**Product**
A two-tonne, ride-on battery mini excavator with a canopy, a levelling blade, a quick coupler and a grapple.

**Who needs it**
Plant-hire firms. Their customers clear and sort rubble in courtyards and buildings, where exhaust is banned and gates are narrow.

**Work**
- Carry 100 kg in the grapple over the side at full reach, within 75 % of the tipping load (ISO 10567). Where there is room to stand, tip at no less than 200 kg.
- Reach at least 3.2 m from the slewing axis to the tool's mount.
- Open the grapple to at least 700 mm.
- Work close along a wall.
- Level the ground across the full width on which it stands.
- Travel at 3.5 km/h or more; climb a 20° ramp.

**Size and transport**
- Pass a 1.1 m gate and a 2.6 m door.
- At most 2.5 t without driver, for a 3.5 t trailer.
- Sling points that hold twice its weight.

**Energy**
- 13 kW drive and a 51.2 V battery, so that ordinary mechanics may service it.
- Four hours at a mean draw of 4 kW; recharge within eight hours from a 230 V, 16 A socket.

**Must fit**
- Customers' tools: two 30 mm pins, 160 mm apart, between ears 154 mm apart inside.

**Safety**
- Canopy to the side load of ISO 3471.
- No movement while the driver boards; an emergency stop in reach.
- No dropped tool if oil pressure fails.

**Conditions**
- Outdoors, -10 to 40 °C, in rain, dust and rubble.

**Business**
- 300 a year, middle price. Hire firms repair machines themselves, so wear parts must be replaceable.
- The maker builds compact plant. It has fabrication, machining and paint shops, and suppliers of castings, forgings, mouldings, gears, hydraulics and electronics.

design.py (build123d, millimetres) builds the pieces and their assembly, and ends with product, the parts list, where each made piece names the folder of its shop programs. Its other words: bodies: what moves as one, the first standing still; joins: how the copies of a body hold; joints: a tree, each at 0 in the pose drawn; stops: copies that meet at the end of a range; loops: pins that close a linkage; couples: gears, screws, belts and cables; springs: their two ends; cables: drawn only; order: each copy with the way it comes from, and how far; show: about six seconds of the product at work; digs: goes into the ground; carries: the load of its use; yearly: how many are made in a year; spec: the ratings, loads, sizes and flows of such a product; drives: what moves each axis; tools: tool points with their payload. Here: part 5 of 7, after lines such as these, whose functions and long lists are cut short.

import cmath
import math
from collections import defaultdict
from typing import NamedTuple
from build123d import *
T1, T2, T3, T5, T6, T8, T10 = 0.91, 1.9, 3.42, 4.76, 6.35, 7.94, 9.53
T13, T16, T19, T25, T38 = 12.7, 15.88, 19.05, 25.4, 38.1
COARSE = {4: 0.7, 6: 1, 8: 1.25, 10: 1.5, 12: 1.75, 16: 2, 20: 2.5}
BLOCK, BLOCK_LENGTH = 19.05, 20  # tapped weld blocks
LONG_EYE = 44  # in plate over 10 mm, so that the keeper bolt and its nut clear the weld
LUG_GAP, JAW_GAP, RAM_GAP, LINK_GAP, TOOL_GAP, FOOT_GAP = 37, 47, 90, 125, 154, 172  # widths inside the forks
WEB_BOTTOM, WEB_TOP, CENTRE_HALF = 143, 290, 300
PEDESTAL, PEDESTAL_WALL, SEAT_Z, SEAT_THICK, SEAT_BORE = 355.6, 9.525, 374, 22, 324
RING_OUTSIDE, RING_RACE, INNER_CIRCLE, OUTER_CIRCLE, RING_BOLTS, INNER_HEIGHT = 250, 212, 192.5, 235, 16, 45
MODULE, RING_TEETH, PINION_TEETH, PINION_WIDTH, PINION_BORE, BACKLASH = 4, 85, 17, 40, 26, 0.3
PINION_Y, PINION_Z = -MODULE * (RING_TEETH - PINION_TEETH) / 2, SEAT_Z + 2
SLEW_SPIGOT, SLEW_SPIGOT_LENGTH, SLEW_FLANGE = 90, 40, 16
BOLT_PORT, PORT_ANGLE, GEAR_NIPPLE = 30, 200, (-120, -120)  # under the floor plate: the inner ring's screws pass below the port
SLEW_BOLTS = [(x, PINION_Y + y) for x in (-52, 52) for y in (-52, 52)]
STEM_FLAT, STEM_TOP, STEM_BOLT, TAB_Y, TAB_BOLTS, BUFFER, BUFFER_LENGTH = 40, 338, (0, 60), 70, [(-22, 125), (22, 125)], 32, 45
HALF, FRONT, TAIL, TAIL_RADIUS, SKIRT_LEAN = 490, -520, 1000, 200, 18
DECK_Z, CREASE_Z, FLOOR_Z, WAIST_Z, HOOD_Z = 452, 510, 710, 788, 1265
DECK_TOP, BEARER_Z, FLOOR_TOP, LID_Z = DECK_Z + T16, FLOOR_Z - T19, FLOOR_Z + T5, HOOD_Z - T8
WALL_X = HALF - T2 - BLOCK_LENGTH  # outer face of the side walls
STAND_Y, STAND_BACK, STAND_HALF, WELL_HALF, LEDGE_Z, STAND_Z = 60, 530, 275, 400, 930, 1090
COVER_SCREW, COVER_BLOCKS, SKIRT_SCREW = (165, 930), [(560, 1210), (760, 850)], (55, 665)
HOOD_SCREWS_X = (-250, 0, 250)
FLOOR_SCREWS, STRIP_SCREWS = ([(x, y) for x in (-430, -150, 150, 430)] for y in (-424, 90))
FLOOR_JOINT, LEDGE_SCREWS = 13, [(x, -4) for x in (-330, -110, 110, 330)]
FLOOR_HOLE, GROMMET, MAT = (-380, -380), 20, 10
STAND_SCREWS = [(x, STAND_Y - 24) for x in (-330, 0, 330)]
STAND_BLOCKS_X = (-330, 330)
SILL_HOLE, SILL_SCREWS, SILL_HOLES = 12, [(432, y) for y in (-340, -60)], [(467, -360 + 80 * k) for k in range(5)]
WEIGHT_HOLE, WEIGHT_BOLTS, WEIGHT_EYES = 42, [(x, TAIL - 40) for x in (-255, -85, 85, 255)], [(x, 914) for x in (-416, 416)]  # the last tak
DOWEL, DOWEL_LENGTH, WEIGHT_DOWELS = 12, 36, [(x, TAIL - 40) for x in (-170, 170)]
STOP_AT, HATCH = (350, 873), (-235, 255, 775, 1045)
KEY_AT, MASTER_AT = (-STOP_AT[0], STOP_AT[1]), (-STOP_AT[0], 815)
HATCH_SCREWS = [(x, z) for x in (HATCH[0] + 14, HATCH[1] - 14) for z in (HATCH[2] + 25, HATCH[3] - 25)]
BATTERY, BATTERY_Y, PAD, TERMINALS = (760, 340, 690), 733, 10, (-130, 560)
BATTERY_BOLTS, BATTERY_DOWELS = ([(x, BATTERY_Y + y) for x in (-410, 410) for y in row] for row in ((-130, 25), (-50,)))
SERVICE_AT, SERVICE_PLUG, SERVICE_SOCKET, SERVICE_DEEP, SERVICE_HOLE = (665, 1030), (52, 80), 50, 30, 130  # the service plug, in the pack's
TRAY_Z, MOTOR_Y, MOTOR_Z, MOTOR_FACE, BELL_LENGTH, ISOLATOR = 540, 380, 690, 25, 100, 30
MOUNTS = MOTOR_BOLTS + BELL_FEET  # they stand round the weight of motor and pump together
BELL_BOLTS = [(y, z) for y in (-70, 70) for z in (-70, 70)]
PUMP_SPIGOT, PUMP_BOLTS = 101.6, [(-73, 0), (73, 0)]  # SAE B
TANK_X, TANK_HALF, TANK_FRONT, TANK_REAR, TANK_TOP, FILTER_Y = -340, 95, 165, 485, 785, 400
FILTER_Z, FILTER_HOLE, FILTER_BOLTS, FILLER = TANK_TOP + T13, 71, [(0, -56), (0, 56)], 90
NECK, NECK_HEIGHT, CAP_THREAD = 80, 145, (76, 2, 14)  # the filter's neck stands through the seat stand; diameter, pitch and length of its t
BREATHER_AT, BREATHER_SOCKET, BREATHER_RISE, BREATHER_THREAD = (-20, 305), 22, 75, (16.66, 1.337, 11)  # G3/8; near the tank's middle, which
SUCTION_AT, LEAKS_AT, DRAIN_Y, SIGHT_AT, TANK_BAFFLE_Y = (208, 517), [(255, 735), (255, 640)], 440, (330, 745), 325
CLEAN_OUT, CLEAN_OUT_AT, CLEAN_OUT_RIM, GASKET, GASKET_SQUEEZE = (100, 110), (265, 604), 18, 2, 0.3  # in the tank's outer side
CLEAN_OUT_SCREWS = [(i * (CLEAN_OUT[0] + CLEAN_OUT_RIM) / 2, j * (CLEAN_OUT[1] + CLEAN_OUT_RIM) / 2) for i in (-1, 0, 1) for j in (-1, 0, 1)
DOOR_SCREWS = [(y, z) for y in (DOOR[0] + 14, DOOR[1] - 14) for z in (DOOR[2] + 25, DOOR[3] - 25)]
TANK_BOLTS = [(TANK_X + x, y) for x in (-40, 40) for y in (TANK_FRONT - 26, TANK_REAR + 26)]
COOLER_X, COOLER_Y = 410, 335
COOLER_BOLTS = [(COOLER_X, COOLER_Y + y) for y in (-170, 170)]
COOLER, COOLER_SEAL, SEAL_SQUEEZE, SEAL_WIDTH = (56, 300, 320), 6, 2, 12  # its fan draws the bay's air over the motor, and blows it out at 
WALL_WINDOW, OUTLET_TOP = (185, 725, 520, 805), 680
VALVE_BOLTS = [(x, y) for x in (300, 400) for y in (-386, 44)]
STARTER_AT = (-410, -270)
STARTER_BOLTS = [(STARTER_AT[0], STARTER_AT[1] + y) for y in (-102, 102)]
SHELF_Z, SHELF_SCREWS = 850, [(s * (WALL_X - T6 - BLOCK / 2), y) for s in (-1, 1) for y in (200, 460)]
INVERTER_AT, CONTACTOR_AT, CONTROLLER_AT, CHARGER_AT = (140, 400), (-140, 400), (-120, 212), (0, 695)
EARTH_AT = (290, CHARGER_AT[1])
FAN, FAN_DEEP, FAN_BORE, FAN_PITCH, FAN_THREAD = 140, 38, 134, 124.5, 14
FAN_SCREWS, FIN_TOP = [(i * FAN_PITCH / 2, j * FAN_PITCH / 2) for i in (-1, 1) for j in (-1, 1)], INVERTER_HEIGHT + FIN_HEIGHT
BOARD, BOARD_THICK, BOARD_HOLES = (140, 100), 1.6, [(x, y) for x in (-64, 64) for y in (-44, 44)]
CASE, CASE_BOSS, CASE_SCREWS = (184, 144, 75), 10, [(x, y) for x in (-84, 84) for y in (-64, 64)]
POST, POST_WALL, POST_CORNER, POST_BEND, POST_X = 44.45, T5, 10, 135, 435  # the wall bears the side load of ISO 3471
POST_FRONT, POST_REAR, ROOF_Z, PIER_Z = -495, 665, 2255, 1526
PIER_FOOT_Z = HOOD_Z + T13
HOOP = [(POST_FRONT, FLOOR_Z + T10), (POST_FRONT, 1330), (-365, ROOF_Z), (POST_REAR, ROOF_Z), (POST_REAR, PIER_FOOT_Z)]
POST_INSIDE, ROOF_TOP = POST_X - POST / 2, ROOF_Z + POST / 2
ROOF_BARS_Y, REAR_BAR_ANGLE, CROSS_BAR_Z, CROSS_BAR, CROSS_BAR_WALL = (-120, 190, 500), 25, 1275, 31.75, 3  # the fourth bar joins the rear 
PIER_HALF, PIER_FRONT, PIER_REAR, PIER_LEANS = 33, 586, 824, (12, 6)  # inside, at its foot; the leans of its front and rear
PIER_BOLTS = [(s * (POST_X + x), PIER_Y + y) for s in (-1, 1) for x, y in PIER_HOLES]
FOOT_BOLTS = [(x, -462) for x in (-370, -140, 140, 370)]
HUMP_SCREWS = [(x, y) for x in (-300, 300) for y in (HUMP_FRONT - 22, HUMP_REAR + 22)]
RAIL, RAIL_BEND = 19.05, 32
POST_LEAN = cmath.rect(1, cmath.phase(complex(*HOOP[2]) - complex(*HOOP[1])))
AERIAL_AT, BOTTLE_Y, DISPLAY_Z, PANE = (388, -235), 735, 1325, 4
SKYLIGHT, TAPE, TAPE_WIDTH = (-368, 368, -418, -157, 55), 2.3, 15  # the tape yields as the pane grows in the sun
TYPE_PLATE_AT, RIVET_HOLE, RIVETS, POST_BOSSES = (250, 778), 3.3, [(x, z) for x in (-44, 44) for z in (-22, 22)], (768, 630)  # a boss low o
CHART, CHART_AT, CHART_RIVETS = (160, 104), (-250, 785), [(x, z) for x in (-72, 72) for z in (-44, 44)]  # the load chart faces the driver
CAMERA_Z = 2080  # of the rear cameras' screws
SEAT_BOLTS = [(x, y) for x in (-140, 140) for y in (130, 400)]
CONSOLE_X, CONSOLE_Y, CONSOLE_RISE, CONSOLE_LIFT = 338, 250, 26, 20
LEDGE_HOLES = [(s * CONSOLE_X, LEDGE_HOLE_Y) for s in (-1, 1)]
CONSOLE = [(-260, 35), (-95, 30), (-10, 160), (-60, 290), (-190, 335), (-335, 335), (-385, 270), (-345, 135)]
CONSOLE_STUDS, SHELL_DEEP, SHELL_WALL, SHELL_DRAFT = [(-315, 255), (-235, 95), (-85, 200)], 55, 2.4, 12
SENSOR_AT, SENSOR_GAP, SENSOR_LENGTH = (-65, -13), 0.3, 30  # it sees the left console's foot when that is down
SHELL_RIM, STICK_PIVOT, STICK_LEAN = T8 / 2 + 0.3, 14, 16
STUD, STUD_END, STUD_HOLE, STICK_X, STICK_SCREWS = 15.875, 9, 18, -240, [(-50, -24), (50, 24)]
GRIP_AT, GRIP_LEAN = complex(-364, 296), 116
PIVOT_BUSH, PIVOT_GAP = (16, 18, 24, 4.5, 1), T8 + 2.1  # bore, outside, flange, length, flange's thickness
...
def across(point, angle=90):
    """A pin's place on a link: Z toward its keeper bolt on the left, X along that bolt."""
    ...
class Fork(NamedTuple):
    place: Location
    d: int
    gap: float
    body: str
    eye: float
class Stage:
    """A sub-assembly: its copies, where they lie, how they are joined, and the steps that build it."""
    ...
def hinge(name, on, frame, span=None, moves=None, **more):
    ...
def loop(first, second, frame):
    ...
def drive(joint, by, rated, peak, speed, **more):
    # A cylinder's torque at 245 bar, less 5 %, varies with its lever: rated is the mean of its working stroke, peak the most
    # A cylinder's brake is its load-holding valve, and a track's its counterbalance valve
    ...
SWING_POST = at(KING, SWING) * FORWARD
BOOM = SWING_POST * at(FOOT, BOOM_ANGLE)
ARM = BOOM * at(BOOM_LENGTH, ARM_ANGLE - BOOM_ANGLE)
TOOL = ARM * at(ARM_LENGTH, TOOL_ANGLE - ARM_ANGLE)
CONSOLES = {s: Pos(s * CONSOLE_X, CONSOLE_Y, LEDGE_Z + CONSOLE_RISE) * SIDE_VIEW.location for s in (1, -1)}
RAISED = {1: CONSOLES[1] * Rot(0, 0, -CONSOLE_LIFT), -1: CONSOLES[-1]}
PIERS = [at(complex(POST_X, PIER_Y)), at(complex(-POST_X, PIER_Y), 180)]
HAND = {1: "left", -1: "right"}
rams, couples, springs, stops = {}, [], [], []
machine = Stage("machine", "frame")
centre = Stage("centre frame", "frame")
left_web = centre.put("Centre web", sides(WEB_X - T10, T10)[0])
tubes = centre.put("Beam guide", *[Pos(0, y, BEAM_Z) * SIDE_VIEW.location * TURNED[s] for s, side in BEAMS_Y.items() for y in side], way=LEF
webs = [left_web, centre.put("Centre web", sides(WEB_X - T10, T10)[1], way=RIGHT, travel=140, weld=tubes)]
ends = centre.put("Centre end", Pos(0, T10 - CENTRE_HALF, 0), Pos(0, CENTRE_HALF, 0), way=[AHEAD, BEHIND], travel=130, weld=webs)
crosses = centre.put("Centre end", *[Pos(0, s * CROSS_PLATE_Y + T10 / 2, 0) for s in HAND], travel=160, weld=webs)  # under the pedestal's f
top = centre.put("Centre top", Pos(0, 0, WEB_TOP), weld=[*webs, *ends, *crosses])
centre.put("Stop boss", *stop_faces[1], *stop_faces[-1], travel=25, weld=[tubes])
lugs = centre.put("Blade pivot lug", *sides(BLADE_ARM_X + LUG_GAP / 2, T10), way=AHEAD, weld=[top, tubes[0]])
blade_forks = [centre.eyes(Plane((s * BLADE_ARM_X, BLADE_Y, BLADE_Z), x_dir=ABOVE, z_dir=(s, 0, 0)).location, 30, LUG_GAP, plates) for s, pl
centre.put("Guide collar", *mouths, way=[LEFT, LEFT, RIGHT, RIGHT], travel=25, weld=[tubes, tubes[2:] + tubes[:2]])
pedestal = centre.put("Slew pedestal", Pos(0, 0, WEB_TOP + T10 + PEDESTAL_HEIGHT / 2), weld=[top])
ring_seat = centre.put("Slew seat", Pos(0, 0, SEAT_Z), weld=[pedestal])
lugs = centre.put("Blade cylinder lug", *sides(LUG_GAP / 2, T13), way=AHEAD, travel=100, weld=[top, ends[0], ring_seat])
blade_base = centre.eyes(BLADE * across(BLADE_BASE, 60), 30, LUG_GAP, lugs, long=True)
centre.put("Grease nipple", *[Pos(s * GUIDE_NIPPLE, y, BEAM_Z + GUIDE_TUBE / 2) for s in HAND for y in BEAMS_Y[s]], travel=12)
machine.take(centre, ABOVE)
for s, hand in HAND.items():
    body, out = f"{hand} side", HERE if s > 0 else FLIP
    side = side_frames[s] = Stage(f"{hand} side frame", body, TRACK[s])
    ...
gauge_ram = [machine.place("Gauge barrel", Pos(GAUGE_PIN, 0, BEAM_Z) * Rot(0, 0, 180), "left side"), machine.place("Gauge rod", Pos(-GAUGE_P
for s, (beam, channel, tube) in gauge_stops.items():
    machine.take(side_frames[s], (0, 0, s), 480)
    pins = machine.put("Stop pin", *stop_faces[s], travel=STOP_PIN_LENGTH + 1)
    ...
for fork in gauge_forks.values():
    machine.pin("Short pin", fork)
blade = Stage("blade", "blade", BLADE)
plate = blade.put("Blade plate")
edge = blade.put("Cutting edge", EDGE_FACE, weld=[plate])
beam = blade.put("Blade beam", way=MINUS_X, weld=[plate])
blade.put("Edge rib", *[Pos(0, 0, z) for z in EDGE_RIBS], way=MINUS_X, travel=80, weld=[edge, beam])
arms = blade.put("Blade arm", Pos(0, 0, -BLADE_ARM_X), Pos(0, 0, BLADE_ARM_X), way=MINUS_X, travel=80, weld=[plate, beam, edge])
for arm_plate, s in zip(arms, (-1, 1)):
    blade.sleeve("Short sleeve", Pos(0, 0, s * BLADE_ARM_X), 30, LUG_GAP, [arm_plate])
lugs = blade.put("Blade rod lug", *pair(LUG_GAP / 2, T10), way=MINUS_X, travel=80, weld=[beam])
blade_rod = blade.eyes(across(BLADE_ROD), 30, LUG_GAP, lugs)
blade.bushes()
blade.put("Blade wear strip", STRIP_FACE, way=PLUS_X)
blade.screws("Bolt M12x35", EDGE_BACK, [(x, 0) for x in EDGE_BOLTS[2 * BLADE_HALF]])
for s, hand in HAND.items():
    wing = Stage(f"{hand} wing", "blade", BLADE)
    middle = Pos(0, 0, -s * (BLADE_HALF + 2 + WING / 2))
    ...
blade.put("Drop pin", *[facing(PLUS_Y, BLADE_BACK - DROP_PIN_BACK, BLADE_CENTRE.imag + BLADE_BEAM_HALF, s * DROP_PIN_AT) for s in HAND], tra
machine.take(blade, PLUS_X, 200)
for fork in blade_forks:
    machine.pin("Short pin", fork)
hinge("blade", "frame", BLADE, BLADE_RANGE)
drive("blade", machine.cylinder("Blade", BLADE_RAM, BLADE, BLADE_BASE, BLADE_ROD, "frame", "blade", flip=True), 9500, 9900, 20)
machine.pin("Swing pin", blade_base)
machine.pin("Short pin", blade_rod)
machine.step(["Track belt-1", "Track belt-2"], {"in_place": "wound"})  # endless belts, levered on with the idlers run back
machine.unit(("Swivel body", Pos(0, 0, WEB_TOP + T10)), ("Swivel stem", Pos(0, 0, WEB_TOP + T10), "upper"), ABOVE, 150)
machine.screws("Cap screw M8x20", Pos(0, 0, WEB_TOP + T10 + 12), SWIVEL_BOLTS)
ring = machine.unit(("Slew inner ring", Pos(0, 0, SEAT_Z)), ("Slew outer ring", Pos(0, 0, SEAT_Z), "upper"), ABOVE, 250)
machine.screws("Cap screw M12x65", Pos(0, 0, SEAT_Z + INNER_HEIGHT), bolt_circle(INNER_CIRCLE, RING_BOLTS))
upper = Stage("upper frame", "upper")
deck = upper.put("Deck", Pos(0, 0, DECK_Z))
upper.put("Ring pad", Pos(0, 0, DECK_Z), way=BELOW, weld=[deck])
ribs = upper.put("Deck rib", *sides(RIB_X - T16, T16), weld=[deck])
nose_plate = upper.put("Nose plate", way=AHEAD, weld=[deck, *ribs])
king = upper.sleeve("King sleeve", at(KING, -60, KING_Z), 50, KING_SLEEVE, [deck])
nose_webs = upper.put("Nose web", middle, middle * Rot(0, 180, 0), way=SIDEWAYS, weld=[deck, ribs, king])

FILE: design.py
walls = [upper.put(piece, spot, weld=[deck]) for piece, spot in zip(("Left side wall", "Side wall"), sides(WALL_X - T6, T6))]
upper.put("Cooler duct", way=RIGHT, weld=[walls[0]])
outlet = Pos(WALL_X, sum(WALL_WINDOW[:2]) / 2, (WALL_WINDOW[2] + OUTLET_TOP) / 2) * SIDE_VIEW.location
upper.put("Duct collar", outlet, outlet * Rot(0, 0, 180), weld=[walls[0]])
spot = at(SWING_BASE, 0, SWING_Z)
web = upper.put("Anchor web", travel=160, weld=[deck, walls[1], ribs[1]])
lugs = upper.put("Swing anchor", *[Pos(0, 0, SWING_Z) * plate for plate in pair(LUG_GAP / 2, T10)[::-1]], way=AHEAD, travel=120, weld=[walls[1], ribs[1], web])
swing_base = upper.eyes(spot * Rot(0, 0, -90), 30, LUG_GAP, lugs)
tray = Stage("motor tray", "upper")
tray.nuts(10, tray.put("Motor tray", weld=[deck, *ribs]), BELOW, [(*p, TRAY_Z) for p in MOUNTS])
upper.take(tray, ABOVE, 60)
cross_wall = upper.put("Cross wall", way=BEHIND, travel=260, weld=[deck, *walls])
bearers = [upper.put("Front bearer", Pos(0, 0, BEARER_Z), weld=[king, *ribs, nose_plate, *nose_webs]), upper.put("Rear bearer", Pos(0, 0, BEARER_Z), weld=[*ribs, *walls])]
for s, wall in zip(HAND, walls):
    upper.put("Weld block", *[Plane((s * (HALF - T2), y, z), x_dir=ABOVE, z_dir=(s, 0, 0)).location for y, z in COVER_BLOCKS], weld=[wall])
    upper.put("Weld block", *[Pos(x, y, SHELF_Z) for x, y in SHELF_SCREWS if x * s > 0], way=(-s, 0, 0), weld=[wall])
pads = upper.put("Pier pad", *[Pos(0, 0, LID_Z) * spot for spot in PIERS], weld=[walls, cross_wall])
lid = upper.put("Hood top", Pos(0, 0, LID_Z), weld=[*walls, cross_wall, *pads])
upper.put("Weld block", *[Pos(x, STAND_BACK, LID_Z - BLOCK / 2) * Rot(90, 0, 0) for x in STAND_BLOCKS_X], weld=[lid])
upper.put("Weld block", *[Pos(x, TAIL - T2, LID_Z - BLOCK / 2) * Rot(-90, 0, 0) for x in HOOD_SCREWS_X], weld=[lid])
upper.put("Left skirt", way=LEFT, weld=[deck, *bearers])
skirt = Stage("right skirt", "upper")
skirt.nuts(6, skirt.put("Right skirt", weld=[deck, *bearers]), LEFT, [(T3 - HALF, *p) for p in DOOR_SCREWS])
upper.take(skirt, RIGHT, 60)
for hand in ("Left", "Right"):
    upper.put(f"{hand} apron", way=AHEAD, weld=[deck, bearers[0]])
upper.bushes()
upper.put("Grease nipple", Pos(*GEAR_NIPPLE, DECK_TOP), travel=12)
upper.put("Port plug", Pos(*BOLT_PORT_AT, DECK_TOP), travel=15, press=[deck])
HORN = Pos(HORN_SCREW[0], FRONT + T3, HORN_SCREW[1]) * FRONT_VIEW.location * Rot(0, 180, 0)
upper.put("Horn", HORN, travel=160, beyond=[(0, 0, 200)])
upper.put("Button screw M8x20", HORN * FLIP * Pos(0, 0, T3), travel=25)
upper.put("Lock nut M8", HORN * Pos(0, 0, 3), travel=18)
for s in HAND:
    upper.put("Skirt spacer", facing((s, 0, 0), s * WALL_X, *SKIRT_SCREW), way=AHEAD, travel=110)
    upper.put("Button screw M8x30", facing((s, 0, 0), s * HALF, *SKIRT_SCREW), travel=35)

# ---------------------------------------------------------------- swing post

drive("swing", upper.cylinder("Swing", SWING_RAM, Pos(0, 0, SWING_Z), SWING_BASE, SWING_ROD, "upper", "swing post", way=PLUS_X, travel=620), 7500, 11800, 25)
upper.pin("Short pin", swing_base, beyond=[(-90, 0, 0), (0, -150, 0), (0, 0, 300)])
post = Stage("swing post", "swing post", SWING_POST)
UPRIGHT = Rot(-90, 0, 0)
back = post.put("Post back", Pos(POST_BACK, 0, 0))
spot = Pos(0, KING_Z, 0) * UPRIGHT
lugs = post.put("Post lug", *[spot * plate for plate in pair(KING_GAP / 2, T19)[::-1]], way=[PLUS_Y, MINUS_Y], weld=[back])
king_fork = post.eyes(spot, 50, KING_GAP, lugs)
cheeks = post.put("Post side", *pair(FOOT_GAP / 2, T10), way=APART, weld=[back, *lugs])
foot_fork, boom_base = post.eyes(across(FOOT), 35, FOOT_GAP, cheeks), post.eyes(across(BOOM_BASE, 20), 35, FOOT_GAP, cheeks)
levels = [Pos(0, SWING_Z, 0) * Rot(90, 0, 0) * plate for plate in pair(LUG_GAP / 2, T16)]
post.put("Post shelf", *levels, way=PLUS_X, travel=260, weld=[back, *cheeks])
lugs = post.put("Swing lever", *levels, way=ABOVE, travel=100, weld=[cheeks[1], back])
swing_rod = post.eyes(Pos(SWING_LEVER.real, SWING_Z, SWING_LEVER.imag) * UPRIGHT * Rot(0, 0, 50), 30, LUG_GAP, lugs, long=True)
upper.put("Thrust washer 50", at(KING, 0, KING_TOP), at(KING, 0, KING_BOTTOM) * FLIP, travel=8)  # the grease that passes the dust seals leaves through their grooves
upper.take(post, PLUS_X, 200)
upper.pin("King pin", king_fork, keepers=2)
upper.pin("Swing pin", swing_rod)
hinge("swing", "upper", at(KING, 0, SWING_Z), SWING_TRAVEL, "swing post")

# ---------------------------------------------------------------- slew drive

machine.take(upper, ABOVE, 260)
machine.body, ON_DECK = "upper", Pos(0, 0, DECK_TOP)
machine.screws("Cap screw M12x55", ON_DECK, bolt_circle(OUTER_CIRCLE, RING_BOLTS))  # 10.9, with 23 mm of thread in the ring
tab = Stage("torque tab", "upper")
STEM_SCREW = Pos(0, 0, WEB_TOP + T10) * STEM_FACE.location * Pos(*STEM_BOLT)
tab.put("Torque bush", STEM_SCREW, press=[tab.put("Torque tab", ON_DECK)])
machine.take(tab, [(0, 50, 0), (0, 0, 100), (0, 50, 0), (0, 0, 300)])
machine.put("Cap screw M12x65", STEM_SCREW * Pos(0, 0, BUFFER_LENGTH), travel=110, beyond=[(0, 0, 800)])
machine.screws("Cap screw M8x20", ON_DECK * Pos(0, 0, T10), TAB_BOLTS)

slew = Stage("slew drive", "slew pinion")
PINION = Pos(0, PINION_Y, PINION_Z) * Rot(0, 0, -90)
motor = slew.unit(("Slew motor", Pos(0, PINION_Y, DECK_TOP), "upper"), ("Slew shaft", PINION), ABOVE, 0)
pinion = slew.put("Slew pinion", PINION, way=BELOW, travel=45)
slew.put("Pinion washer", PINION * FLIP)
slew.screws("Bolt M10x25", PINION * FLIP * Pos(0, 0, 4), [(0, 0)])
machine.take(slew, ABOVE, 340)
machine.screws("Cap screw M10x30", ON_DECK * Pos(0, 0, SLEW_FLANGE), SLEW_BOLTS)
hinge("slew", "frame", Pos(0, 0, SEAT_Z + 28), moves="upper")
hinge("slew pinion", "upper", PINION)
couples.append({"follows": "slew pinion", "drive": "slew", "ratio": -RING_TEETH / PINION_TEETH, "between": [pinion, ring[0]]})
drive("slew", motor, 2500, 2600, 59)

# ---------------------------------------------------------------- power pack and electrics

machine.put("Motor isolator", *[Pos(*p, TRAY_Z + T8) for p in MOUNTS])
machine.put("Battery pad", Pos(0, BATTERY_Y, DECK_TOP), glue=[deck])
machine.put("Dowel", *[Pos(*p, DECK_Z) for p in (*BATTERY_DOWELS, *WEIGHT_DOWELS)], press=[deck])
machine.step([machine.place("Battery", Pos(0, BATTERY_Y, DECK_TOP + PAD))], {"path": [[0, 0, 30], [0, 480, 0]]})
machine.screws("Cap screw M12x35", ON_DECK * Pos(0, 0, PAD + 12), BATTERY_BOLTS)
machine.step([machine.place("Counterweight", HERE)], {"path": [[0, 0, 30], [0, 220, 0]]})
machine.screws("Bolt M16x45", Pos(0, 0, DECK_Z) * Rot(0, 180, 0), WEIGHT_BOLTS)
machine.put("Main valve", ON_DECK, travel=260)
machine.screws("Cap screw M10x25", ON_DECK * Pos(0, 0, 12), VALVE_BOLTS)
machine.put("Auxiliary battery", ON_DECK * Pos(*STARTER_AT), travel=260)
machine.screws("Cap screw M8x16", ON_DECK * Pos(0, 0, 4), STARTER_BOLTS)

tank = Stage("oil tank", "upper", Pos(TANK_X, 0, 0))
bottom = tank.put("Tank bottom")
tank.put("Tank baffle", way=RIGHT, weld=[bottom])
top = tank.put("Tank top", way=RIGHT, travel=210, weld=[bottom])
tank.put("Tank end", Pos(0, TANK_FRONT, 0), Pos(0, TANK_REAR, 0) * Rot(0, 0, 180), way=[AHEAD, BEHIND], weld=[bottom, top])
tank.put("Filter flange", Pos(0, FILTER_Y, TANK_TOP), weld=[top])
tank.put("Breather socket", BREATHER := Pos(*BREATHER_AT, TANK_TOP), weld=[top])
SUCTION = Pos(TANK_HALF, *SUCTION_AT) * SIDE_VIEW.location
tank.put("Suction socket", SUCTION, weld=[bottom])
tank.put("Sight glass", facing(RIGHT, -TANK_HALF, *SIGHT_AT), weld=[top])
HAND_WAY = Plane((-TANK_HALF, *CLEAN_OUT_AT), x_dir=BEHIND, z_dir=RIGHT).location
tank.put("Cover flange", HAND_WAY, weld=[top])
tank.put("Leak socket", *[facing(LEFT, TANK_HALF, *p) for p in LEAKS_AT], weld=[bottom])
tank.put("Drain socket", Pos(0, DRAIN_Y, DECK_TOP + 6), way=BELOW, weld=[bottom])
tank.step([tank.place("Suction strainer", SUCTION * Pos(0, 0, -T3))], {"path": [[-44, 0, 0], [0, *[to - start for to, start in zip(CLEAN_OUT_AT, SUCTION_AT)]], [-200, 0, 0]]})
tank.put("Tank gasket", HAND_WAY * Pos(0, 0, T10))
tank.put("Tank cover", spot := HAND_WAY * Pos(0, 0, T10 + GASKET - GASKET_SQUEEZE))
tank.screws("Cap screw M6x12", spot * Pos(0, 0, T3), CLEAN_OUT_SCREWS)
tank.put("Return filter", Pos(0, FILTER_Y, FILTER_Z), travel=200)
tank.screws("Cap screw M8x20", Pos(0, FILTER_Y, FILTER_Z + 8), FILTER_BOLTS)
machine.take(tank, [(0, 0, 60), (20, 0, 0), (0, 0, 760)])
machine.screws("Cap screw M10x16", ON_DECK * Pos(0, 0, T3), TANK_BOLTS)
cooler = Stage("cooler", "upper")
cooler.put("Cooler seal", Pos(COOLER_X + COOLER[0] / 2, 0, 0), way=LEFT, glue=[cooler.put("Oil cooler", ON_DECK * Pos(COOLER_X, COOLER_Y))])
machine.take(cooler, [(-10, 0, 0), (0, 0, 820)])
machine.screws("Cap screw M8x20", ON_DECK * Pos(0, 0, 5), COOLER_BOLTS)

power = Stage("power unit", "upper", Pos(MOTOR_FACE, MOTOR_Y, MOTOR_Z))
BACKWARD = Plane((0, 0, 0), x_dir=BEHIND, z_dir=RIGHT).location
motor = power.unit(("Drive motor", HERE), ("Motor shaft", HERE, "pump drive"), RIGHT, 0)
coupling = power.put("Shaft coupling", way=RIGHT, body="pump drive", press=[motor[1]])
power.put("Bell housing", way=RIGHT, travel=100)
power.screws("Cap screw M10x25", Pos(-12, 0, 0) * BACKWARD, BELL_BOLTS)
pump = power.unit(("Pump", Pos(-BELL_LENGTH, 0, 0)), ("Pump shaft", Pos(-BELL_LENGTH, 0, 0), "pump drive"), RIGHT, 60)
joins.append([pump[1], coupling, "press"])  # the coupling is keyed to the motor's shaft and splined to the pump's
power.screws("Cap screw M12x30", Pos(-BELL_LENGTH - 13, 0, 0) * BACKWARD, PUMP_BOLTS)
machine.take(power, [(0, 0, 300), (0, -60, 0), (0, 0, 460)])
machine.screws("Cap screw M10x25", Pos(0, 0, TRAY_Z + T8 + ISOLATOR + 14), MOUNTS)
hinge("pump drive", "upper", power.frame * BACKWARD)
drive("pump drive", motor, 52, 80, 14400, brake=False)

SHELF = Pos(0, 0, SHELF_Z + T3)
shelf = Stage("shelf", "upper")
shelf.nuts(6, shelf.put("Shelf"), BELOW, [(*p, SHELF_Z) for p in shelf_feet()])
machine.take(shelf, ABOVE, 450)
machine.screws("Cap screw M8x16", SHELF, SHELF_SCREWS)
machine.put("Tank breather", tank.frame * BREATHER * Pos(0, 0, BREATHER_RISE), travel=15)
for piece, unit, where in (("Inverter", "inverter", INVERTER_AT), ("Contactor box", "contactor", CONTACTOR_AT)):
    machine.put(piece, SHELF * Pos(*where))
    machine.screws("Cap screw M6x16", SHELF * Pos(0, 0, 6), feet(unit, where))
HEAT_SINK = SHELF * Pos(*INVERTER_AT, FIN_TOP)
machine.put("Fan shroud", HEAT_SINK, travel=80)
machine.put("Inverter fan", HEAT_SINK * Pos(0, 0, T2))
machine.screws("Cap screw M4x50", HEAT_SINK * Pos(0, 0, T2 + FAN_DEEP), FAN_SCREWS)
CONTROLLER = SHELF * Pos(*CONTROLLER_AT)
machine.put("Controller case", CONTROLLER)
machine.screws("Cap screw M6x16", CONTROLLER * Pos(0, 0, 4), feet("controller"))
machine.put("Controller board", CONTROLLER * Pos(0, 0, CASE_BOSS + 3))
machine.screws("Cap screw M4x10", CONTROLLER * Pos(0, 0, CASE_BOSS + 3 + BOARD_THICK), BOARD_HOLES)
machine.put("Controller lid", CONTROLLER * Pos(0, 0, CASE[2]))
machine.screws("Cap screw M4x10", CONTROLLER * Pos(0, 0, CASE[2] + 3), CASE_SCREWS)
machine.put("Charger", Pos(*CHARGER_AT, HOOD_Z))
machine.screws("Cap screw M8x16", Pos(0, 0, HOOD_Z + 6), feet("charger", CHARGER_AT))
machine.put("Earth terminal", Pos(*EARTH_AT, HOOD_Z))
machine.screws("Bolt M8x10", Pos(0, 0, HOOD_Z + 2), [EARTH_AT])

# ---------------------------------------------------------------- floor, seat stand, covers and canopy

FLOOR = Pos(0, 0, FLOOR_TOP)
strip = Stage("floor strip", "upper")
strip.put("Floor ledge", Pos(0, 0, FLOOR_Z - T10), way=BELOW, weld=[strip.put("Floor strip", Pos(0, 0, FLOOR_Z))])
machine.take(strip, ABOVE, 60)
machine.screws("Button screw M8x20", FLOOR, STRIP_SCREWS)
floor = Stage("floor", "upper")
floor_plate = floor.put("Floor plate", Pos(0, 0, FLOOR_Z))
floor.nuts(8, floor_plate, BELOW, [(*p, FLOOR_Z) for p in (*SILL_SCREWS, *PEDAL_SCREWS)])
machine.take(floor, ABOVE, 60)
machine.screws("Button screw M8x20", FLOOR, FLOOR_SCREWS)
machine.screws("Button screw M8x16", FLOOR, LEDGE_SCREWS)
machine.put("Grommet", FLOOR * Pos(*FLOOR_HOLE), press=[floor_plate])
pedals = [machine.place("Travel unit", FLOOR * Pos(0, PEDAL_Y, 0)), *[machine.place("Travel rocker", Pos(s * LEVER_X, PEDAL_Y, ROCKER_Z), f"{hand} lever") for s, hand in HAND.items()]]
machine.step(pedals, ABOVE, 60)
machine.screws("Cap screw M8x20", FLOOR * Pos(0, 0, 8), PEDAL_SCREWS)

stand = Stage("seat stand", "upper")
top = stand.put("Stand top")
front = stand.put("Stand front", way=AHEAD, weld=[top])
stand.nuts(6, front, BEHIND, [(x, STAND_Y + T3, z) for x, z in HATCH_SCREWS])
back = stand.put("Stand back", Pos(0, STAND_BACK, 0), way=BEHIND, weld=[top])
wells = stand.put("Well side", *sides(WELL_HALF, T3), way=SIDEWAYS, weld=[top, front, back])
for s, well in zip(HAND, wells):
    stand.put(f"{HAND[s].title()} shoulder", way=(s, 0, 0), weld=[well])
stand.put("Console bracket", *[CONSOLES[1] * plate for plate in pair(PIVOT_GAP / 2, T8)], CONSOLES[-1] * Pos(0, 0, T8 / 2), way=ABOVE, weld=[top])
STRUT_PLANE = Pos(0, 0, (T8 + STRUT_EYE) / 2)
STRUT_HEAD = STRUT_PLANE * Pos(0, 0, STRUT_FORK / 2)
STRUT_NUT = STRUT_HEAD * Pos(0, 0, -STRUT_SHOULDER) * FLIP
stand.put("Strut lug", *[CONSOLES[1] * STRUT_PLANE * plate for plate in pair(STRUT_EYE / 2, T8)], way=ABOVE, weld=[top])
stand.put("Grommet", *[Pos(*p, LEDGE_Z) for p in LEDGE_HOLES], press=[top])
stand.put("Seat", Pos(0, 0, STAND_Z))
stand.screws("Bolt M8x20", Pos(0, 0, STAND_Z - T3) * Rot(0, 180, 0), SEAT_BOLTS)
spots = {piece: Pos(x, STAND_Y, z) * FRONT_VIEW.location for piece, (x, z) in (("Stop button", STOP_AT), ("Key switch", KEY_AT), ("Master switch", MASTER_AT))}
for piece, spot in (spots | {piece: SHOULDER_TOP.location * Pos(PANEL_X, run) for piece, run in PANEL.items()}).items():
    stand.put(piece, spot)
    stand.put("Ring nut", spot * FLIP * Pos(0, 0, T2 if piece in PANEL else T3))
SENSOR = CONSOLES[1] * Pos(*SENSOR_AT, -PIVOT_GAP / 2) * FLIP
stand.put("Lock switch", SENSOR * Pos(0, 0, SENSOR_GAP), way=LEFT)
stand.put("Thin nut M12x1", SENSOR * Pos(0, 0, T8), travel=25)
machine.take(stand, ABOVE, 600)
machine.screws("Button screw M8x20", FLOOR * Pos(0, 0, T3), STAND_SCREWS)
machine.screws("Button screw M8x20", FRONT_VIEW.offset(T3 - STAND_BACK).location, [(x, LID_Z - BLOCK / 2) for x in STAND_BLOCKS_X])
machine.put("Neck grommet", Pos(TANK_X, FILTER_Y, LEDGE_Z), press=[top])
machine.put("Filler cap", Pos(TANK_X, FILTER_Y, FILTER_Z + NECK_HEIGHT))
machine.put("Stand hatch", Pos(0, STAND_Y, 0), way=AHEAD)
machine.screws("Button screw M6x12", FRONT_VIEW.offset(T2 - STAND_Y).location, HATCH_SCREWS)
machine.put("Floor mat", FLOOR, rests=[floor_plate])
machine.put("Step sill")
machine.screws("Button screw M8x16", FLOOR * Pos(0, 0, T3), SILL_SCREWS)

for s, hand in HAND.items():
    console = Stage(f"{hand} console", "left console" if s > 0 else "upper", RAISED[s])
    frame = console.put(f"{hand.title()} console frame")
    console.put("Console stud", *[Pos(*p) for p in CONSOLE_STUDS], weld=[frame])
    spot = Pos(STICK_X, max(y for _, y in CONSOLE), 0) * UPRIGHT
    console.put("Stick plate", spot, weld=[frame])
    if s < 0:
        console.put("Lever plate", DOZER := on_flange(CONSOLE[4], CONSOLE[3], DOZER_RUN) * UPRIGHT, weld=[frame])
    else:
        stud = console.put("Strut post", STRUT_PLANE * at(STRUT_POST), weld=[frame])
        console.put("Strut cheek", STRUT_PLANE * Pos(0, 0, STRUT_EYE / 2), weld=[stud])
    for shell, face in (("Left shell", HERE), ("Right shell", FLIP)):
        console.put(shell, face * Pos(0, 0, SHELL_RIM) * face, way=tuple(direction(face)))
        for piece, out in (("Washer M6", 0), ("Button screw M6x12", 1.6)):
            console.put(piece, *[Pos(*p) * face * Pos(0, 0, SHELL_RIM + SHELL_DEEP + out) for p in CONSOLE_STUDS], travel=17)
    stick = console.unit(("Joystick base", spot * Pos(0, 0, T8)), ("Joystick", spot * Pos(0, 0, T8), f"{hand} joystick"), PLUS_Y, 60)
    # A gimbal, which cannot twist, and which the unit's own springs centre
    hinge(f"{hand} joystick", console.body, console.frame * spot * Pos(0, 0, T8 + STICK_PIVOT), (-STICK_LEAN, STICK_LEAN), type="ball", holds_by=stick)
    console.screws("Cap screw M6x12", spot * Pos(0, 0, T8 + 4), STICK_SCREWS)
    out = CONSOLES[s] * (HERE if s > 0 else FLIP)
    if s > 0:
        console.put("Lock grip", handle := at(GRIP_AT, GRIP_LEAN), way=xy(turned(GRIP_LEAN)) + (0,), travel=100, press=[frame])
        console.put("Release trigger", TRIGGER := handle * FLIP * Pos(TRIGGER_X, 0, T8 / 2))
        console.screws("Cap screw M4x12", TRIGGER * Pos(0, 0, 6), [(0, 0)])
        console.put("Pivot bush", *[face * Pos(0, 0, T8 / 2) for face in (HERE, FLIP)], travel=10, press=[frame])
        console.put("Pivot spacer", Pos(0, 0, -PIVOT_GAP / 2), travel=15, body="upper")
        strut = console.cylinder("Strut", STRUT, out * STRUT_PLANE, STRUT_BASE, STRUT_ROD * turned(-CONSOLE_LIFT), "upper", console.body, way=MINUS_X, travel=260)
        joints[-1]["holds_by"] = strut
        console.put("Strut screw", at(STRUT_ROD) * STRUT_HEAD)
        console.put("Lock nut M8", at(STRUT_ROD) * STRUT_NUT, travel=18)
    else:
        dozer = console.unit(("Blade lever base", DOZER * Pos(0, 0, T8)), ("Blade lever", spot := DOZER * Pos(0, 0, T8 + DOZER_PIVOT), "blade lever"), PLUS_Y, 60)
        console.screws("Cap screw M6x12", DOZER * Pos(0, 0, T8 + 4), DOZER_SCREWS)
        hinge("blade lever", "upper", console.frame * spot * UPRIGHT, (-DOZER_THROW, DOZER_THROW), holds_by=dozer)  # the unit's own springs centre it
    machine.take(console, PLUS_Y, 200)
    if s > 0:
        machine.put("Strut screw", out * at(STRUT_BASE) * STRUT_HEAD)
        machine.put("Lock nut M8", out * at(STRUT_BASE) * STRUT_NUT, travel=18, beyond=[(0, -120, 0)])
        machine.screws("Bolt M12x45", out * Pos(0, 0, PIVOT_GAP / 2 + T8), [(0, 0)])
    else:
        machine.put("Spring washer", out * Pos(0, 0, T8 / 2), travel=5)  # the right console is clamped, and stands on its foot
        machine.screws("Bolt M12x35", out * Pos(0, 0, T8 / 2 + 3), [(0, 0)])
    nut = out * FLIP * Pos(0, 0, (PIVOT_GAP if s > 0 else T8) / 2 + T8)
    machine.step([machine.place("Lock nut M12", nut)], {"path": [[-s * 22, 0, 0], [0, 88, 0], [s * 40, 0, 0], [0, 0, 500]]})
hinge("left console", "upper", CONSOLES[1], (0, CONSOLE_LIFT), holds_by=strut)

for (s, hand), rocker in zip(HAND.items(), pedals[1:]):
    lever = Stage(f"{hand} travel lever", f"{hand} lever", Pos(s * LEVER_X, 0, 0))
    rod = lever.put("Travel lever")
    along = (Vector(0, *LEVER[-1]) - Vector(0, *LEVER[-2])).normalized()
    lever.put(f"{hand.title()} pedal", way=tuple(along), travel=600, weld=[rod])
    lever.put("Lever grip", Plane((0, *LEVER[-1]), x_dir=(s, 0, 0), z_dir=along).location, press=[rod])
    machine.take(lever, ABOVE, 50)
    machine.put("Set screw M8x10", facing(BEHIND, s * LEVER_X, PEDAL_Y + RAIL / 2 + 10, LEVER[0][1] + LEVER_SOCKET / 2), travel=15, body=lever.body)
    hinge(lever.body, "upper", facing(LEFT, s * LEVER_X, PEDAL_Y, ROCKER_Z), (-LEVER_THROW, LEVER_THROW), holds_by=[pedals[0], rocker])  # the unit's own springs centre it

for s, hand in HAND.items():
    machine.put(f"{hand.title()} cover", way=(s, 0, 0), travel=80)
    machine.put("Button screw M8x16", *[facing((s, 0, 0), s * HALF, y, z) for y, z in COVER_BLOCKS], travel=20)
    machine.put("Button screw M6x10", facing((s, 0, 0), s * (WALL_X + T2), *COVER_SCREW), travel=20)
machine.put("Skirt door", Pos(-HALF, 0, 0), way=RIGHT)
machine.put("Button screw M6x12", *[facing(RIGHT, -HALF - T2, *p) for p in DOOR_SCREWS], travel=17)
machine.put("Rear hood", way=BEHIND, travel=220)
machine.put("Button screw M8x16", *[facing(BEHIND, x, TAIL, LID_Z - BLOCK / 2) for x in HOOD_SCREWS_X], travel=20)
machine.put("Charger hood", travel=250)
machine.screws("Button screw M8x12", Pos(0, 0, HOOD_Z + T2), HUMP_SCREWS)

canopy = Stage("canopy", "upper")
foot = canopy.put("Canopy foot", Pos(0, 0, FLOOR_Z))
hoops = canopy.put("Canopy hoop", Pos(POST_X, 0, 0), Pos(-POST_X, 0, 0), weld=[foot])
canopy.put("Kick plate", Pos(0, POST_FRONT - 10, 0), way=AHEAD, weld=[foot, *hoops])
canopy.put("Cross bar", Pos(0, POST_FRONT, CROSS_BAR_Z) * SIDE_VIEW.location, way=AHEAD, weld=hoops)
spots = [*[at(complex(y, ROOF_Z - T2)) for y in ROOF_BARS_Y], at(REAR_BAR, REAR_BAR_ANGLE)]
bars = canopy.put("Roof bar", *[SIDE_VIEW.location * spot for spot in spots], way=ABOVE, weld=hoops)
visor = Stage("roof", "upper")
roof = visor.put("Roof")
gussets = visor.put("Visor gusset", *sides(POST_INSIDE - T5, T5), way=SIDEWAYS, weld=[roof])
canopy.take(visor, ABOVE, 220)
joins += [[*two, "weld"] for two in (*zip(gussets, hoops), *[(roof, bar) for bar in bars])]
canopy.put("Lifting eye", Pos(POST_X, 0, 0), Pos(-POST_X, 0, 0), weld=[hoops])
straps = canopy.put("Pier strap", *[Pos(s * POST_X, 0, 0) for s in HAND], way=BELOW, travel=260, weld=[hoops])
canopy.nuts(8, straps[0], BELOW, [(POST_X, BOTTLE_Y + 46, PIER_Z - T6)])
fronts = canopy.put("Pier front", *[Pos(s * POST_X, 0, 0) for s in HAND], way=AHEAD, weld=[straps])
soles = canopy.put("Pier foot", *[Pos(0, 0, HOOD_Z) * spot for spot in PIERS], way=BELOW, weld=[hoops, straps, fronts])
for s, *halves in zip(HAND, straps, fronts, soles):
    canopy.put("Pier side", *[Pos(s * POST_X, 0, 0) * plate for plate in sides(PIER_HALF, T5)], way=SIDEWAYS, weld=halves)
canopy.put("Front handrail", way=AHEAD, weld=[hoops[0]])
canopy.put("Rear handrail", way=AHEAD, weld=[hoops[0], fronts[0]])
DISPLAY = Pos(BLOCK_LENGTH - POST_INSIDE, POST_FRONT, DISPLAY_Z)
canopy.put("Weld block", DISPLAY * SIDE_VIEW.location, weld=[hoops[1]])
high = complex(*HOOP[1]) + (POST_BOSSES[1] + 1j * POST / 2) * POST_LEAN
spots = facing(AHEAD, POST_X, POST_FRONT - POST / 2, POST_BOSSES[0]), facing((0, *xy(1j * POST_LEAN)), POST_X, *xy(high))
canopy.put("Post boss", *spots, weld=[hoops[0]])
canopy.put("Bolt M8x10", *[spot * Pos(0, 0, 12) for spot in spots], travel=15)
backs = [Pos(s * POST_X, POST_REAR + POST / 2, CAMERA_Z) * FRONT_VIEW.location * Rot(0, 180, 0) for s in HAND]
canopy.put("Post boss", *backs, weld=[hoops])
canopy.put("Rear camera", *[spot * Pos(0, 0, 12) for spot in backs])
canopy.put("Button screw M8x12", *[spot * Pos(0, 0, 15) for spot in backs], travel=17)
canopy.put("Type plate", spot := Pos(TYPE_PLATE_AT[0], POST_FRONT - 10 - T3, TYPE_PLATE_AT[1]), way=AHEAD)
canopy.put("Rivet", *[spot * FRONT_VIEW.offset(T1).location * Pos(*p) for p in RIVETS], travel=12)
canopy.put("Load chart", spot := Pos(CHART_AT[0], POST_FRONT - 10, CHART_AT[1]) * Rot(0, 0, 180), way=BEHIND)
canopy.put("Rivet", *[spot * FRONT_VIEW.offset(T1).location * Pos(*p) for p in CHART_RIVETS], travel=12)
tape = canopy.put("Skylight tape", Pos(0, 0, ROOF_TOP), glue=[roof])
canopy.put("Skylight", Pos(0, 0, ROOF_TOP + TAPE), glue=[tape])
canopy.put("Aerial", Pos(*AERIAL_AT, ROOF_TOP))
canopy.put("Lock nut M8", Pos(*AERIAL_AT, ROOF_TOP - T2) * FLIP, travel=18)
machine.take(canopy, ABOVE, 1100)
machine.screws("Bolt M12x30", Pos(0, 0, FLOOR_Z + T10), FOOT_BOLTS)
machine.screws("Cap screw M12x35", Pos(0, 0, PIER_FOOT_Z), PIER_BOLTS)
machine.put("Display", DISPLAY, way=LEFT)
machine.screws("Button screw M8x20", DISPLAY * SIDE_VIEW.offset(5).location, [(0, 0)])
machine.put("Extinguisher", Pos(POST_X, BOTTLE_Y, PIER_Z))
machine.screws("Button screw M8x16", Pos(POST_X, BOTTLE_Y + 46, PIER_Z + 3), [(0, 0)])

# ---------------------------------------------------------------- boom

boom = Stage("boom", "boom", BOOM)
right = boom.put("Right boom side", pair(BOOM_INSIDE, T5)[1])
boom.nuts(6, right, BELOW, [(*xy(CLIP_SCREWS[0]), BOOM_INSIDE)])
flanges = [boom.put(piece, way=BELOW, weld=[right]) for piece in ("Boom belly", "Boom back")]
boom.put("Boom baffle", on_back(BAFFLE_RUNS[0]), on_neck(BAFFLE_RUNS[1]), way=BELOW, travel=130, weld=[right])
plates = [boom.close("Left boom side", BOOM_INSIDE, flanges, 6, [xy(CLIP_SCREWS[0])]), right]
cheeks = boom.put("Foot cheek", *pair(BOOM_HALF, T10), way=APART, weld=[plates])
boom.sleeve("Foot sleeve", at(0, -60), 35, FOOT_GAP, cheeks)
cheeks = boom.put("Tip cheek", *pair(BOOM_HALF, T10), way=APART, weld=[plates])
arm_fork = boom.eyes(across(BOOM_LENGTH, 60), 35, 2 * BOOM_INSIDE, cheeks, long=True)
boom_rod = boom.eyes(across(BOOM_ROD, -90), 35, RAM_GAP, boom.put("Belly lug", *pair(RAM_GAP / 2, T8), way=MINUS_Y, weld=[flanges[0]]))
arm_base = boom.eyes(across(ARM_BASE, 150), 35, RAM_GAP, boom.put("Back lug", *pair(RAM_GAP / 2, T8), way=PLUS_Y, weld=[flanges[1]]))
boom.put("Belly strap", under_neck(STRAP_RUN), weld=[flanges[0]])
boom.bushes()
LAMP = under_neck(LAMP_RUN)
boom.put("Work lamp", LAMP, travel=80)
boom.screws("Cap screw M6x12", LAMP * Pos(0, 0, 4), LAMP_SCREWS)
boom.put("Grommet", LAMP * Pos(LAMP_LEAD, 0), travel=15, press=[flanges[0]])
for run in CLAMPS_AT:
    boom.clamp("Hose clamp", on_back(run))
for s in HAND:
    boom.clamp("Hose guide", on_neck(NECK_GUIDE, s * NECK_GUIDE_ACROSS))
for point, angle, out, length in zip(CLIPS, (CLIP_ANGLE, CLIP_ANGLE + 180), (BOOM_HALF, BOOM_HALF + T10), (16, 12)):
    for face in (HERE, Rot(0, 180, 0)):
        boom.put("Pipe clip", spot := at(point, angle) * face * Pos(0, 0, out))
        boom.screws(f"Cap screw M6x{length}", spot * Pos(0, 0, 3), [(0, CLIP_LEG)])
machine.take(boom, PLUS_X, 200)
machine.pin("Foot pin", foot_fork)
hinge("boom", "swing post", BOOM, BOOM_RANGE)
drive("boom", machine.cylinder("Boom", BOOM_RAM, SWING_POST, BOOM_BASE, BOOM_EYE, "swing post", "boom"), 14900, 17800, 45)
machine.pin("Foot pin", boom_base)
machine.pin("Cylinder pin", boom_rod)

# ---------------------------------------------------------------- arm and links

arm = Stage("arm", "arm", ARM)
right = arm.put("Arm side", pair(ARM_INSIDE, T5)[1])
arm.nuts(8, right, BELOW, [(*p, ARM_INSIDE) for p in (*TAP_SCREWS, UNION_SCREW)])
flanges = [arm.put(piece, way=BELOW, weld=[right]) for piece in ("Arm belly", "Arm back")]
plates = [arm.close("Arm side", ARM_INSIDE, flanges, 8, [*TAP_SCREWS, UNION_SCREW]), right]
arm.put("Heel tie", *[Pos(*p) for p in HEEL_TIES], way=PLUS_Y)
heels = arm.put("Heel plate", *pair(ARM_HALF, T8), way=APART, weld=[plates, "Heel tie-1", "Heel tie-2"])
arm.sleeve("Arm sleeve", at(0, -90), 35, 2 * BOOM_INSIDE, heels)
for spot in (at(LINK_PIVOT, -90), at(ARM_LENGTH, -45)):
    arm.sleeve("Link sleeve", spot, 30, LINK_GAP, plates)
arm_rod, pitch_base = arm.eyes(across(ARM_ROD, 110), 35, RAM_GAP, heels), arm.eyes(across(PITCH_BASE), 35, RAM_GAP, heels)
arm.bushes()
UNION = at(complex(*UNION_SCREW), UNION_ANGLE)
for face in (Rot(0, 180, 0), HERE):
    arm.put("Hose union", spot := UNION * face * Pos(0, 0, ARM_HALF))
    arm.screws("Button screw M8x16", spot * Pos(0, 0, 3), [(0, 0)])
for face in (FLIP, HERE):
    arm.put("Stop tap", Pos(*TAP_AT) * face * Pos(0, 0, ARM_HALF))
    arm.put("Cap screw M8x50", *[Pos(*p) * face * Pos(0, 0, ARM_HALF + 34) for p in TAP_SCREWS], travel=55)
machine.take(arm, PLUS_Y, 300)
machine.pin("Arm pin", arm_fork)
hinge("arm", "boom", ARM, ARM_RANGE)
drive("arm", machine.cylinder("Arm", ARM_RAM, BOOM, ARM_BASE, ARM_HEEL, "boom", "arm", flip=True), 13200, 16200, 45)
machine.pin("Cylinder pin", arm_base)
machine.pin("Cylinder pin", arm_rod)

KNUCKLE, LEVER_PIN = knuckle(0), ARM_LENGTH + TOOL_LEVER * turned(TOOL_ANGLE - ARM_ANGLE)
links = Stage("side links", "side links", ARM * at(LINK_PIVOT, heading(KNUCKLE - LINK_PIVOT)))
plates = links.put("Side link", *pair(LINK_GAP / 2, T13))
link_fork, knuckle_fork = (links.eyes(spot, 30, LINK_GAP, plates, long=True) for spot in (across(0), across(SIDE_LINK, 180 - 20)))
h_link = Stage("H link", "H link", ARM * at(LEVER_PIN, heading(KNUCKLE - LEVER_PIN)))
web = h_link.put("H link web")
plates = h_link.put("H link side", *pair(H_LINK_INSIDE, T10), way=APART, weld=[web])
h_link.sleeve("Link sleeve", HERE, 30, LINK_GAP, plates)
for plate, face in zip(plates, (FLIP, HERE)):
    h_link.sleeve("Knuckle sleeve", at(H_LINK) * face * Pos(0, 0, (LINK_GAP - LUG_GAP) / 2), 30, LUG_GAP, [plate])
h_link.bushes()
machine.take(links, PLUS_X, 300)
machine.pin("Link pin", link_fork, keepers=2)
machine.take(h_link, MINUS_Y, 150)
drive("pitch", machine.cylinder("Pitch", PITCH_RAM, ARM, PITCH_BASE, KNUCKLE, "arm", "side links", flip=True), 6000, 8000, 80)
machine.pin("Cylinder pin", pitch_base)
machine.pin("Link pin", knuckle_fork, keepers=2)

# ---------------------------------------------------------------- quick coupler and grapple

coupler = Stage("coupler", "tool", TOOL)
bridge = coupler.put("Coupler bridge")
plates = [coupler.put(f"{hand} coupler side", spot, way=way, weld=[bridge]) for hand, spot, way in zip(("Left", "Right"), pair(LINK_GAP / 2, T13), APART)]
coupler.put("Pin plate", at(LOCK_BASE, heading(HOOK_PIVOT - LOCK_BASE), -LINK_GAP / 2 - T13), way=BELOW, weld=[plates[0]])
nose_fork, lever_fork = (coupler.eyes(spot, 30, LINK_GAP, plates, long=True) for spot in (across(0, 150), across(TOOL_LEVER, 120)))
lock_forks = [Fork(TOOL * at(point, 0), 30, LINK_GAP, "tool", LONG_EYE) for point in (HOOK_PIVOT, LOCK_BASE)]
coupler.put("Long eye 30", *[at(point, 0, LINK_GAP / 2) for point in (HOOK_PIVOT, LOCK_BASE)], weld=[plates[1]])
lock = Stage("coupler lock", "coupler hook", TOOL)
lock.sleeve("Link sleeve", at(HOOK_PIVOT), 30, LINK_GAP, [lock.put("Coupler hook")])
lock.bushes()
drive("coupler hook", lock.cylinder("Lock", LOCK_RAM, TOOL, LOCK_BASE, LOCK_ROD, "tool", "coupler hook", way=MINUS_X, travel=60), 1100, 1350, 30)
lock.put("Clevis pin", at(LOCK_ROD, 0, CLEVIS / 2 - 0.1), travel=70)
lock.put("Lock nut M12", at(LOCK_ROD, 0, -CLEVIS / 2 - 0.1) * FLIP, travel=22)
coupler.take(lock, MINUS_Y, 220)
for fork in lock_forks:
    coupler.pin("Coupler pin", fork, COUPLER_PIN)
coupler.put("Safety pin", spot := at(SAFETY_PIN, 0, -LINK_GAP / 2 - T13) * FLIP, travel=155, body="safety pin")
coupler.put("Lanyard eye", LANYARD := on_bridge() * Pos(*LANYARD_AT), travel=10)
coupler.screws("Button screw M6x10", LANYARD * Pos(0, 0, 2), [(0, 0)])
PIN_OUT = 360 * 36  # its thread ends after five turns, and it is then pulled clear of the hook
hinge("safety pin", "tool", TOOL * spot, (0, PIN_OUT), type="screw", pitch=COARSE[SAFETY], comes_out=True)
hinge("coupler hook", "tool", TOOL * at(HOOK_PIVOT), HOOK_RANGE, after={"safety pin": PIN_OUT})
machine.take(coupler, MINUS_Y, 200)
machine.pin("Link pin", nose_fork, keepers=2)
machine.pin("Link pin", lever_fork, keepers=2)
hinge("pitch", "arm", TOOL, PITCH_RANGE, "tool")
hinge("side links", "arm", links.frame)
hinge("H link", "tool", h_link.frame)
loop("H link", "side links", ARM * at(KNUCKLE))

grapple = Stage("grapple", "tool", TOOL)
disc = grapple.put("Grapple disc", Pos(DISC_X, DISC_Y, 0) * UPRIGHT)
ears = grapple.put("Grapple ear", *pair(TOOL_GAP / 2, T10), way=PLUS_Y, weld=[disc])
ear_forks = [grapple.eyes(across(point, angle), 30, TOOL_GAP, ears) for point, angle in ((REAR_PIN, 160), (FRONT_PIN, 10))]
plates = grapple.put("Grapple side", *pair(TOOL_GAP / 2, T10), way=MINUS_Y, weld=[disc])
for piece in ("Grapple nose", "Grapple chin"):
    grapple.put(piece, way=PLUS_X, weld=plates)
grapple.put("Rod hoop", way=MINUS_X, weld=plates)
jaw_forks = [grapple.eyes(across(point), 30, TOOL_GAP, plates) for point in (JAW_BASE, OUTER_HUB, INNER_HUB)]

inner = Stage("inner jaw", "inner jaw", TOOL)
tine = inner.put("Inner tine", Pos(0, 0, INNER_TINES[1]))
tubes = inner.put("Inner jaw tube", *[Pos(*p) for p in INNER_TUBES], travel=170, weld=[tine])

tie = inner.put("Inner jaw tie", Pos(*INNER_TIE), travel=170, weld=[tine])
levers = inner.put("Jaw lever", *pair(JAW_GAP / 2, T10), way=APART, travel=140, weld=tubes)
inner.sleeve("Jaw hub", at(INNER_HUB, 170), 30, TOOL_GAP, levers)
jaw_rod, inner_timing = inner.eyes(across(JAW_ROD, 120), 35, JAW_GAP, levers), inner.eyes(across(INNER_TIMING, 30), 35, JAW_GAP, levers)
inner.put("Inner tine", Pos(0, 0, INNER_TINES[0]), Pos(0, 0, INNER_TINES[2]), way=APART, weld=[*tubes, tie])
inner.bushes()

outer = Stage("outer jaw", "outer jaw", TOOL)
hub = outer.sleeve("Jaw hub", at(OUTER_HUB, -110), 30, TOOL_GAP)
lugs = outer.put("Timing lug", *pair(JAW_GAP / 2, T10), way=APART, travel=65, weld=[hub])
outer_timing = outer.eyes(across(OUTER_TIMING, 60), 35, JAW_GAP, lugs)
tines = outer.put("Outer tine", *pair(OUTER_INSIDE, T10), way=APART, weld=[hub])
for p, more in zip(OUTER_TUBES, (lugs, [])):
    outer.put("Outer jaw tube", Pos(*p), travel=160, weld=[*tines, *more])
outer.put("Outer jaw tie", Pos(*OUTER_TIES[1]), travel=160, weld=tines)
outer.put("Outer jaw rod", Pos(*OUTER_TIES[0]), way=PLUS_X, weld=tines)
outer.put("Jaw back", way=PLUS_X, weld=tines)
outer.put("Tip plate", Pos(572, -908, 0) * Rot(0, 90, 0), way=PLUS_X, weld=tines)
outer.bushes()

timing = Stage("timing link", "timing link", TOOL * at(INNER_TIMING, heading(OUTER_TIMING - INNER_TIMING)))
plate = timing.put("Timing link")
for x in (0, abs(OUTER_TIMING - INNER_TIMING)):
    timing.sleeve("Timing sleeve", at(x, -100), 35, JAW_GAP, [plate])
timing.bushes()

jaws = Stage("jaws", "inner jaw", TOOL)
jaws.take(inner, PLUS_Y)
jaws.take(timing, PLUS_X, 100)
jaws.pin("Jaw pin", inner_timing)
jaws.take(outer, PLUS_X, 100)
jaws.pin("Jaw pin", outer_timing)
drive("jaws", jaws.cylinder("Jaw", JAW_RAM, TOOL, JAW_BASE, JAW_ROD, "tool", "inner jaw", flip=True, way=PLUS_Y), 7500, 7900, 26)
jaws.pin("Jaw pin", jaw_rod)
grapple.take(jaws, [(-80, -40, 0), (0, -340, 0)])
for fork in jaw_forks:
    grapple.pin("Tool pin", fork)
machine.take(grapple, MINUS_Y, 120)
for fork in ear_forks:
    machine.pin("Tool pin", fork)
hinge("jaws", "tool", TOOL * at(INNER_HUB), JAW_RANGE, "inner jaw")
hinge("outer jaw", "tool", TOOL * at(OUTER_HUB))
hinge("timing link", "inner jaw", timing.frame)
loop("timing link", "outer jaw", TOOL * at(OUTER_TIMING))

# ---------------------------------------------------------------- the pack is made live last

machine.put("Service plug", Pos(-BATTERY[0] / 2 - SERVICE_SOCKET, *SERVICE_AT) * BACKWARD, travel=100, press=["Battery-1"])
machine.put("Service cap", facing(RIGHT, -HALF, *SERVICE_AT), travel=15, press=["Right cover-1"])


# ================================================================ hoses and cables
#
# 51.2 V, 450 A peak: battery (BMS, fuse, service plug) - contactor box - inverter - three phases of the pump's motor, all 70 mm2.
#   The inverter reads the motor's resolver and thermistor. The charger feeds the battery with 60 A, and tells the
#   BMS over CAN when it is plugged in; the contactor then stays open. The inverter runs its own fan (0.5 A) by its temperature.
#   The service plug's interlock drops the contactor and stops the charger before its blades part.
# 230 V, 16 A: inlet - fuse - charger, all in its case; a wire of its own earths the frame.
# 12 V, 40 A: auxiliary battery (fuse) - master switch, where the charger's converter feeds in - key switch - controller J1, 18 A.
# Controller, where every branch has its own fuse: J2 display, which feeds the rear cameras, and travel pedals (12 V, CAN); J3 work lamp (1.5 A, Q1);
#   J4 main valve (12 V through the stop button, 4 A, CAN) and its pilot lock (1.5 A, Q6); J5 stop button and lock
#   switch (PNP, fed through the stop button, 5 mA of load); J6 horn (2 A, Q4); J7 width switch, coupler
#   switch and buzzer (Q5); J8 contactor coil (1 A through the stop button, Q2); J9 BMS, J10 inverter and J12 joysticks and
#   blade lever (12 V, CAN); J11 fan (5 A, Q3), oil thermistor and pressure sensor.
# Controls of the 11 spools: the left joystick slews and works the arm, and its roller swings the boom; the right one works
#   boom and pitch, its roller the grapple, and its button the horn. Each travel lever drives a track. The blade lever works the
#   blade or, by the width switch, the track width. The coupler opens only while its guarded switch is held, and the buzzer sounds.
# The stop button drops the contactor and the valve's supply: springs centre the spools, the slew brake closes, and
#   the valves in the cylinders' port blocks hold the load. The lock switch under the left console drives Q6's gate: with that
#   console raised, the pilot lock shuts and no spool moves. The controller reads the switch too, stops its commands,
#   and after each start releases them only once it has seen the console up and then down, which finds a switch that has failed.
# Oil, 245 bar: tank - strainer - pump - main valve - cooler - filter - tank. A spool and two hoses serve each motor and cylinder;
#   those of the undercarriage end on each side of the swivel joint. A line from the valve tells the pump the load,
#   and leak lines lead from the pump and the travel motors straight to the tank. Hoses end without their fittings

RUBBER, ORANGE = "black rubber", "#f07814 plastic"
cables = []
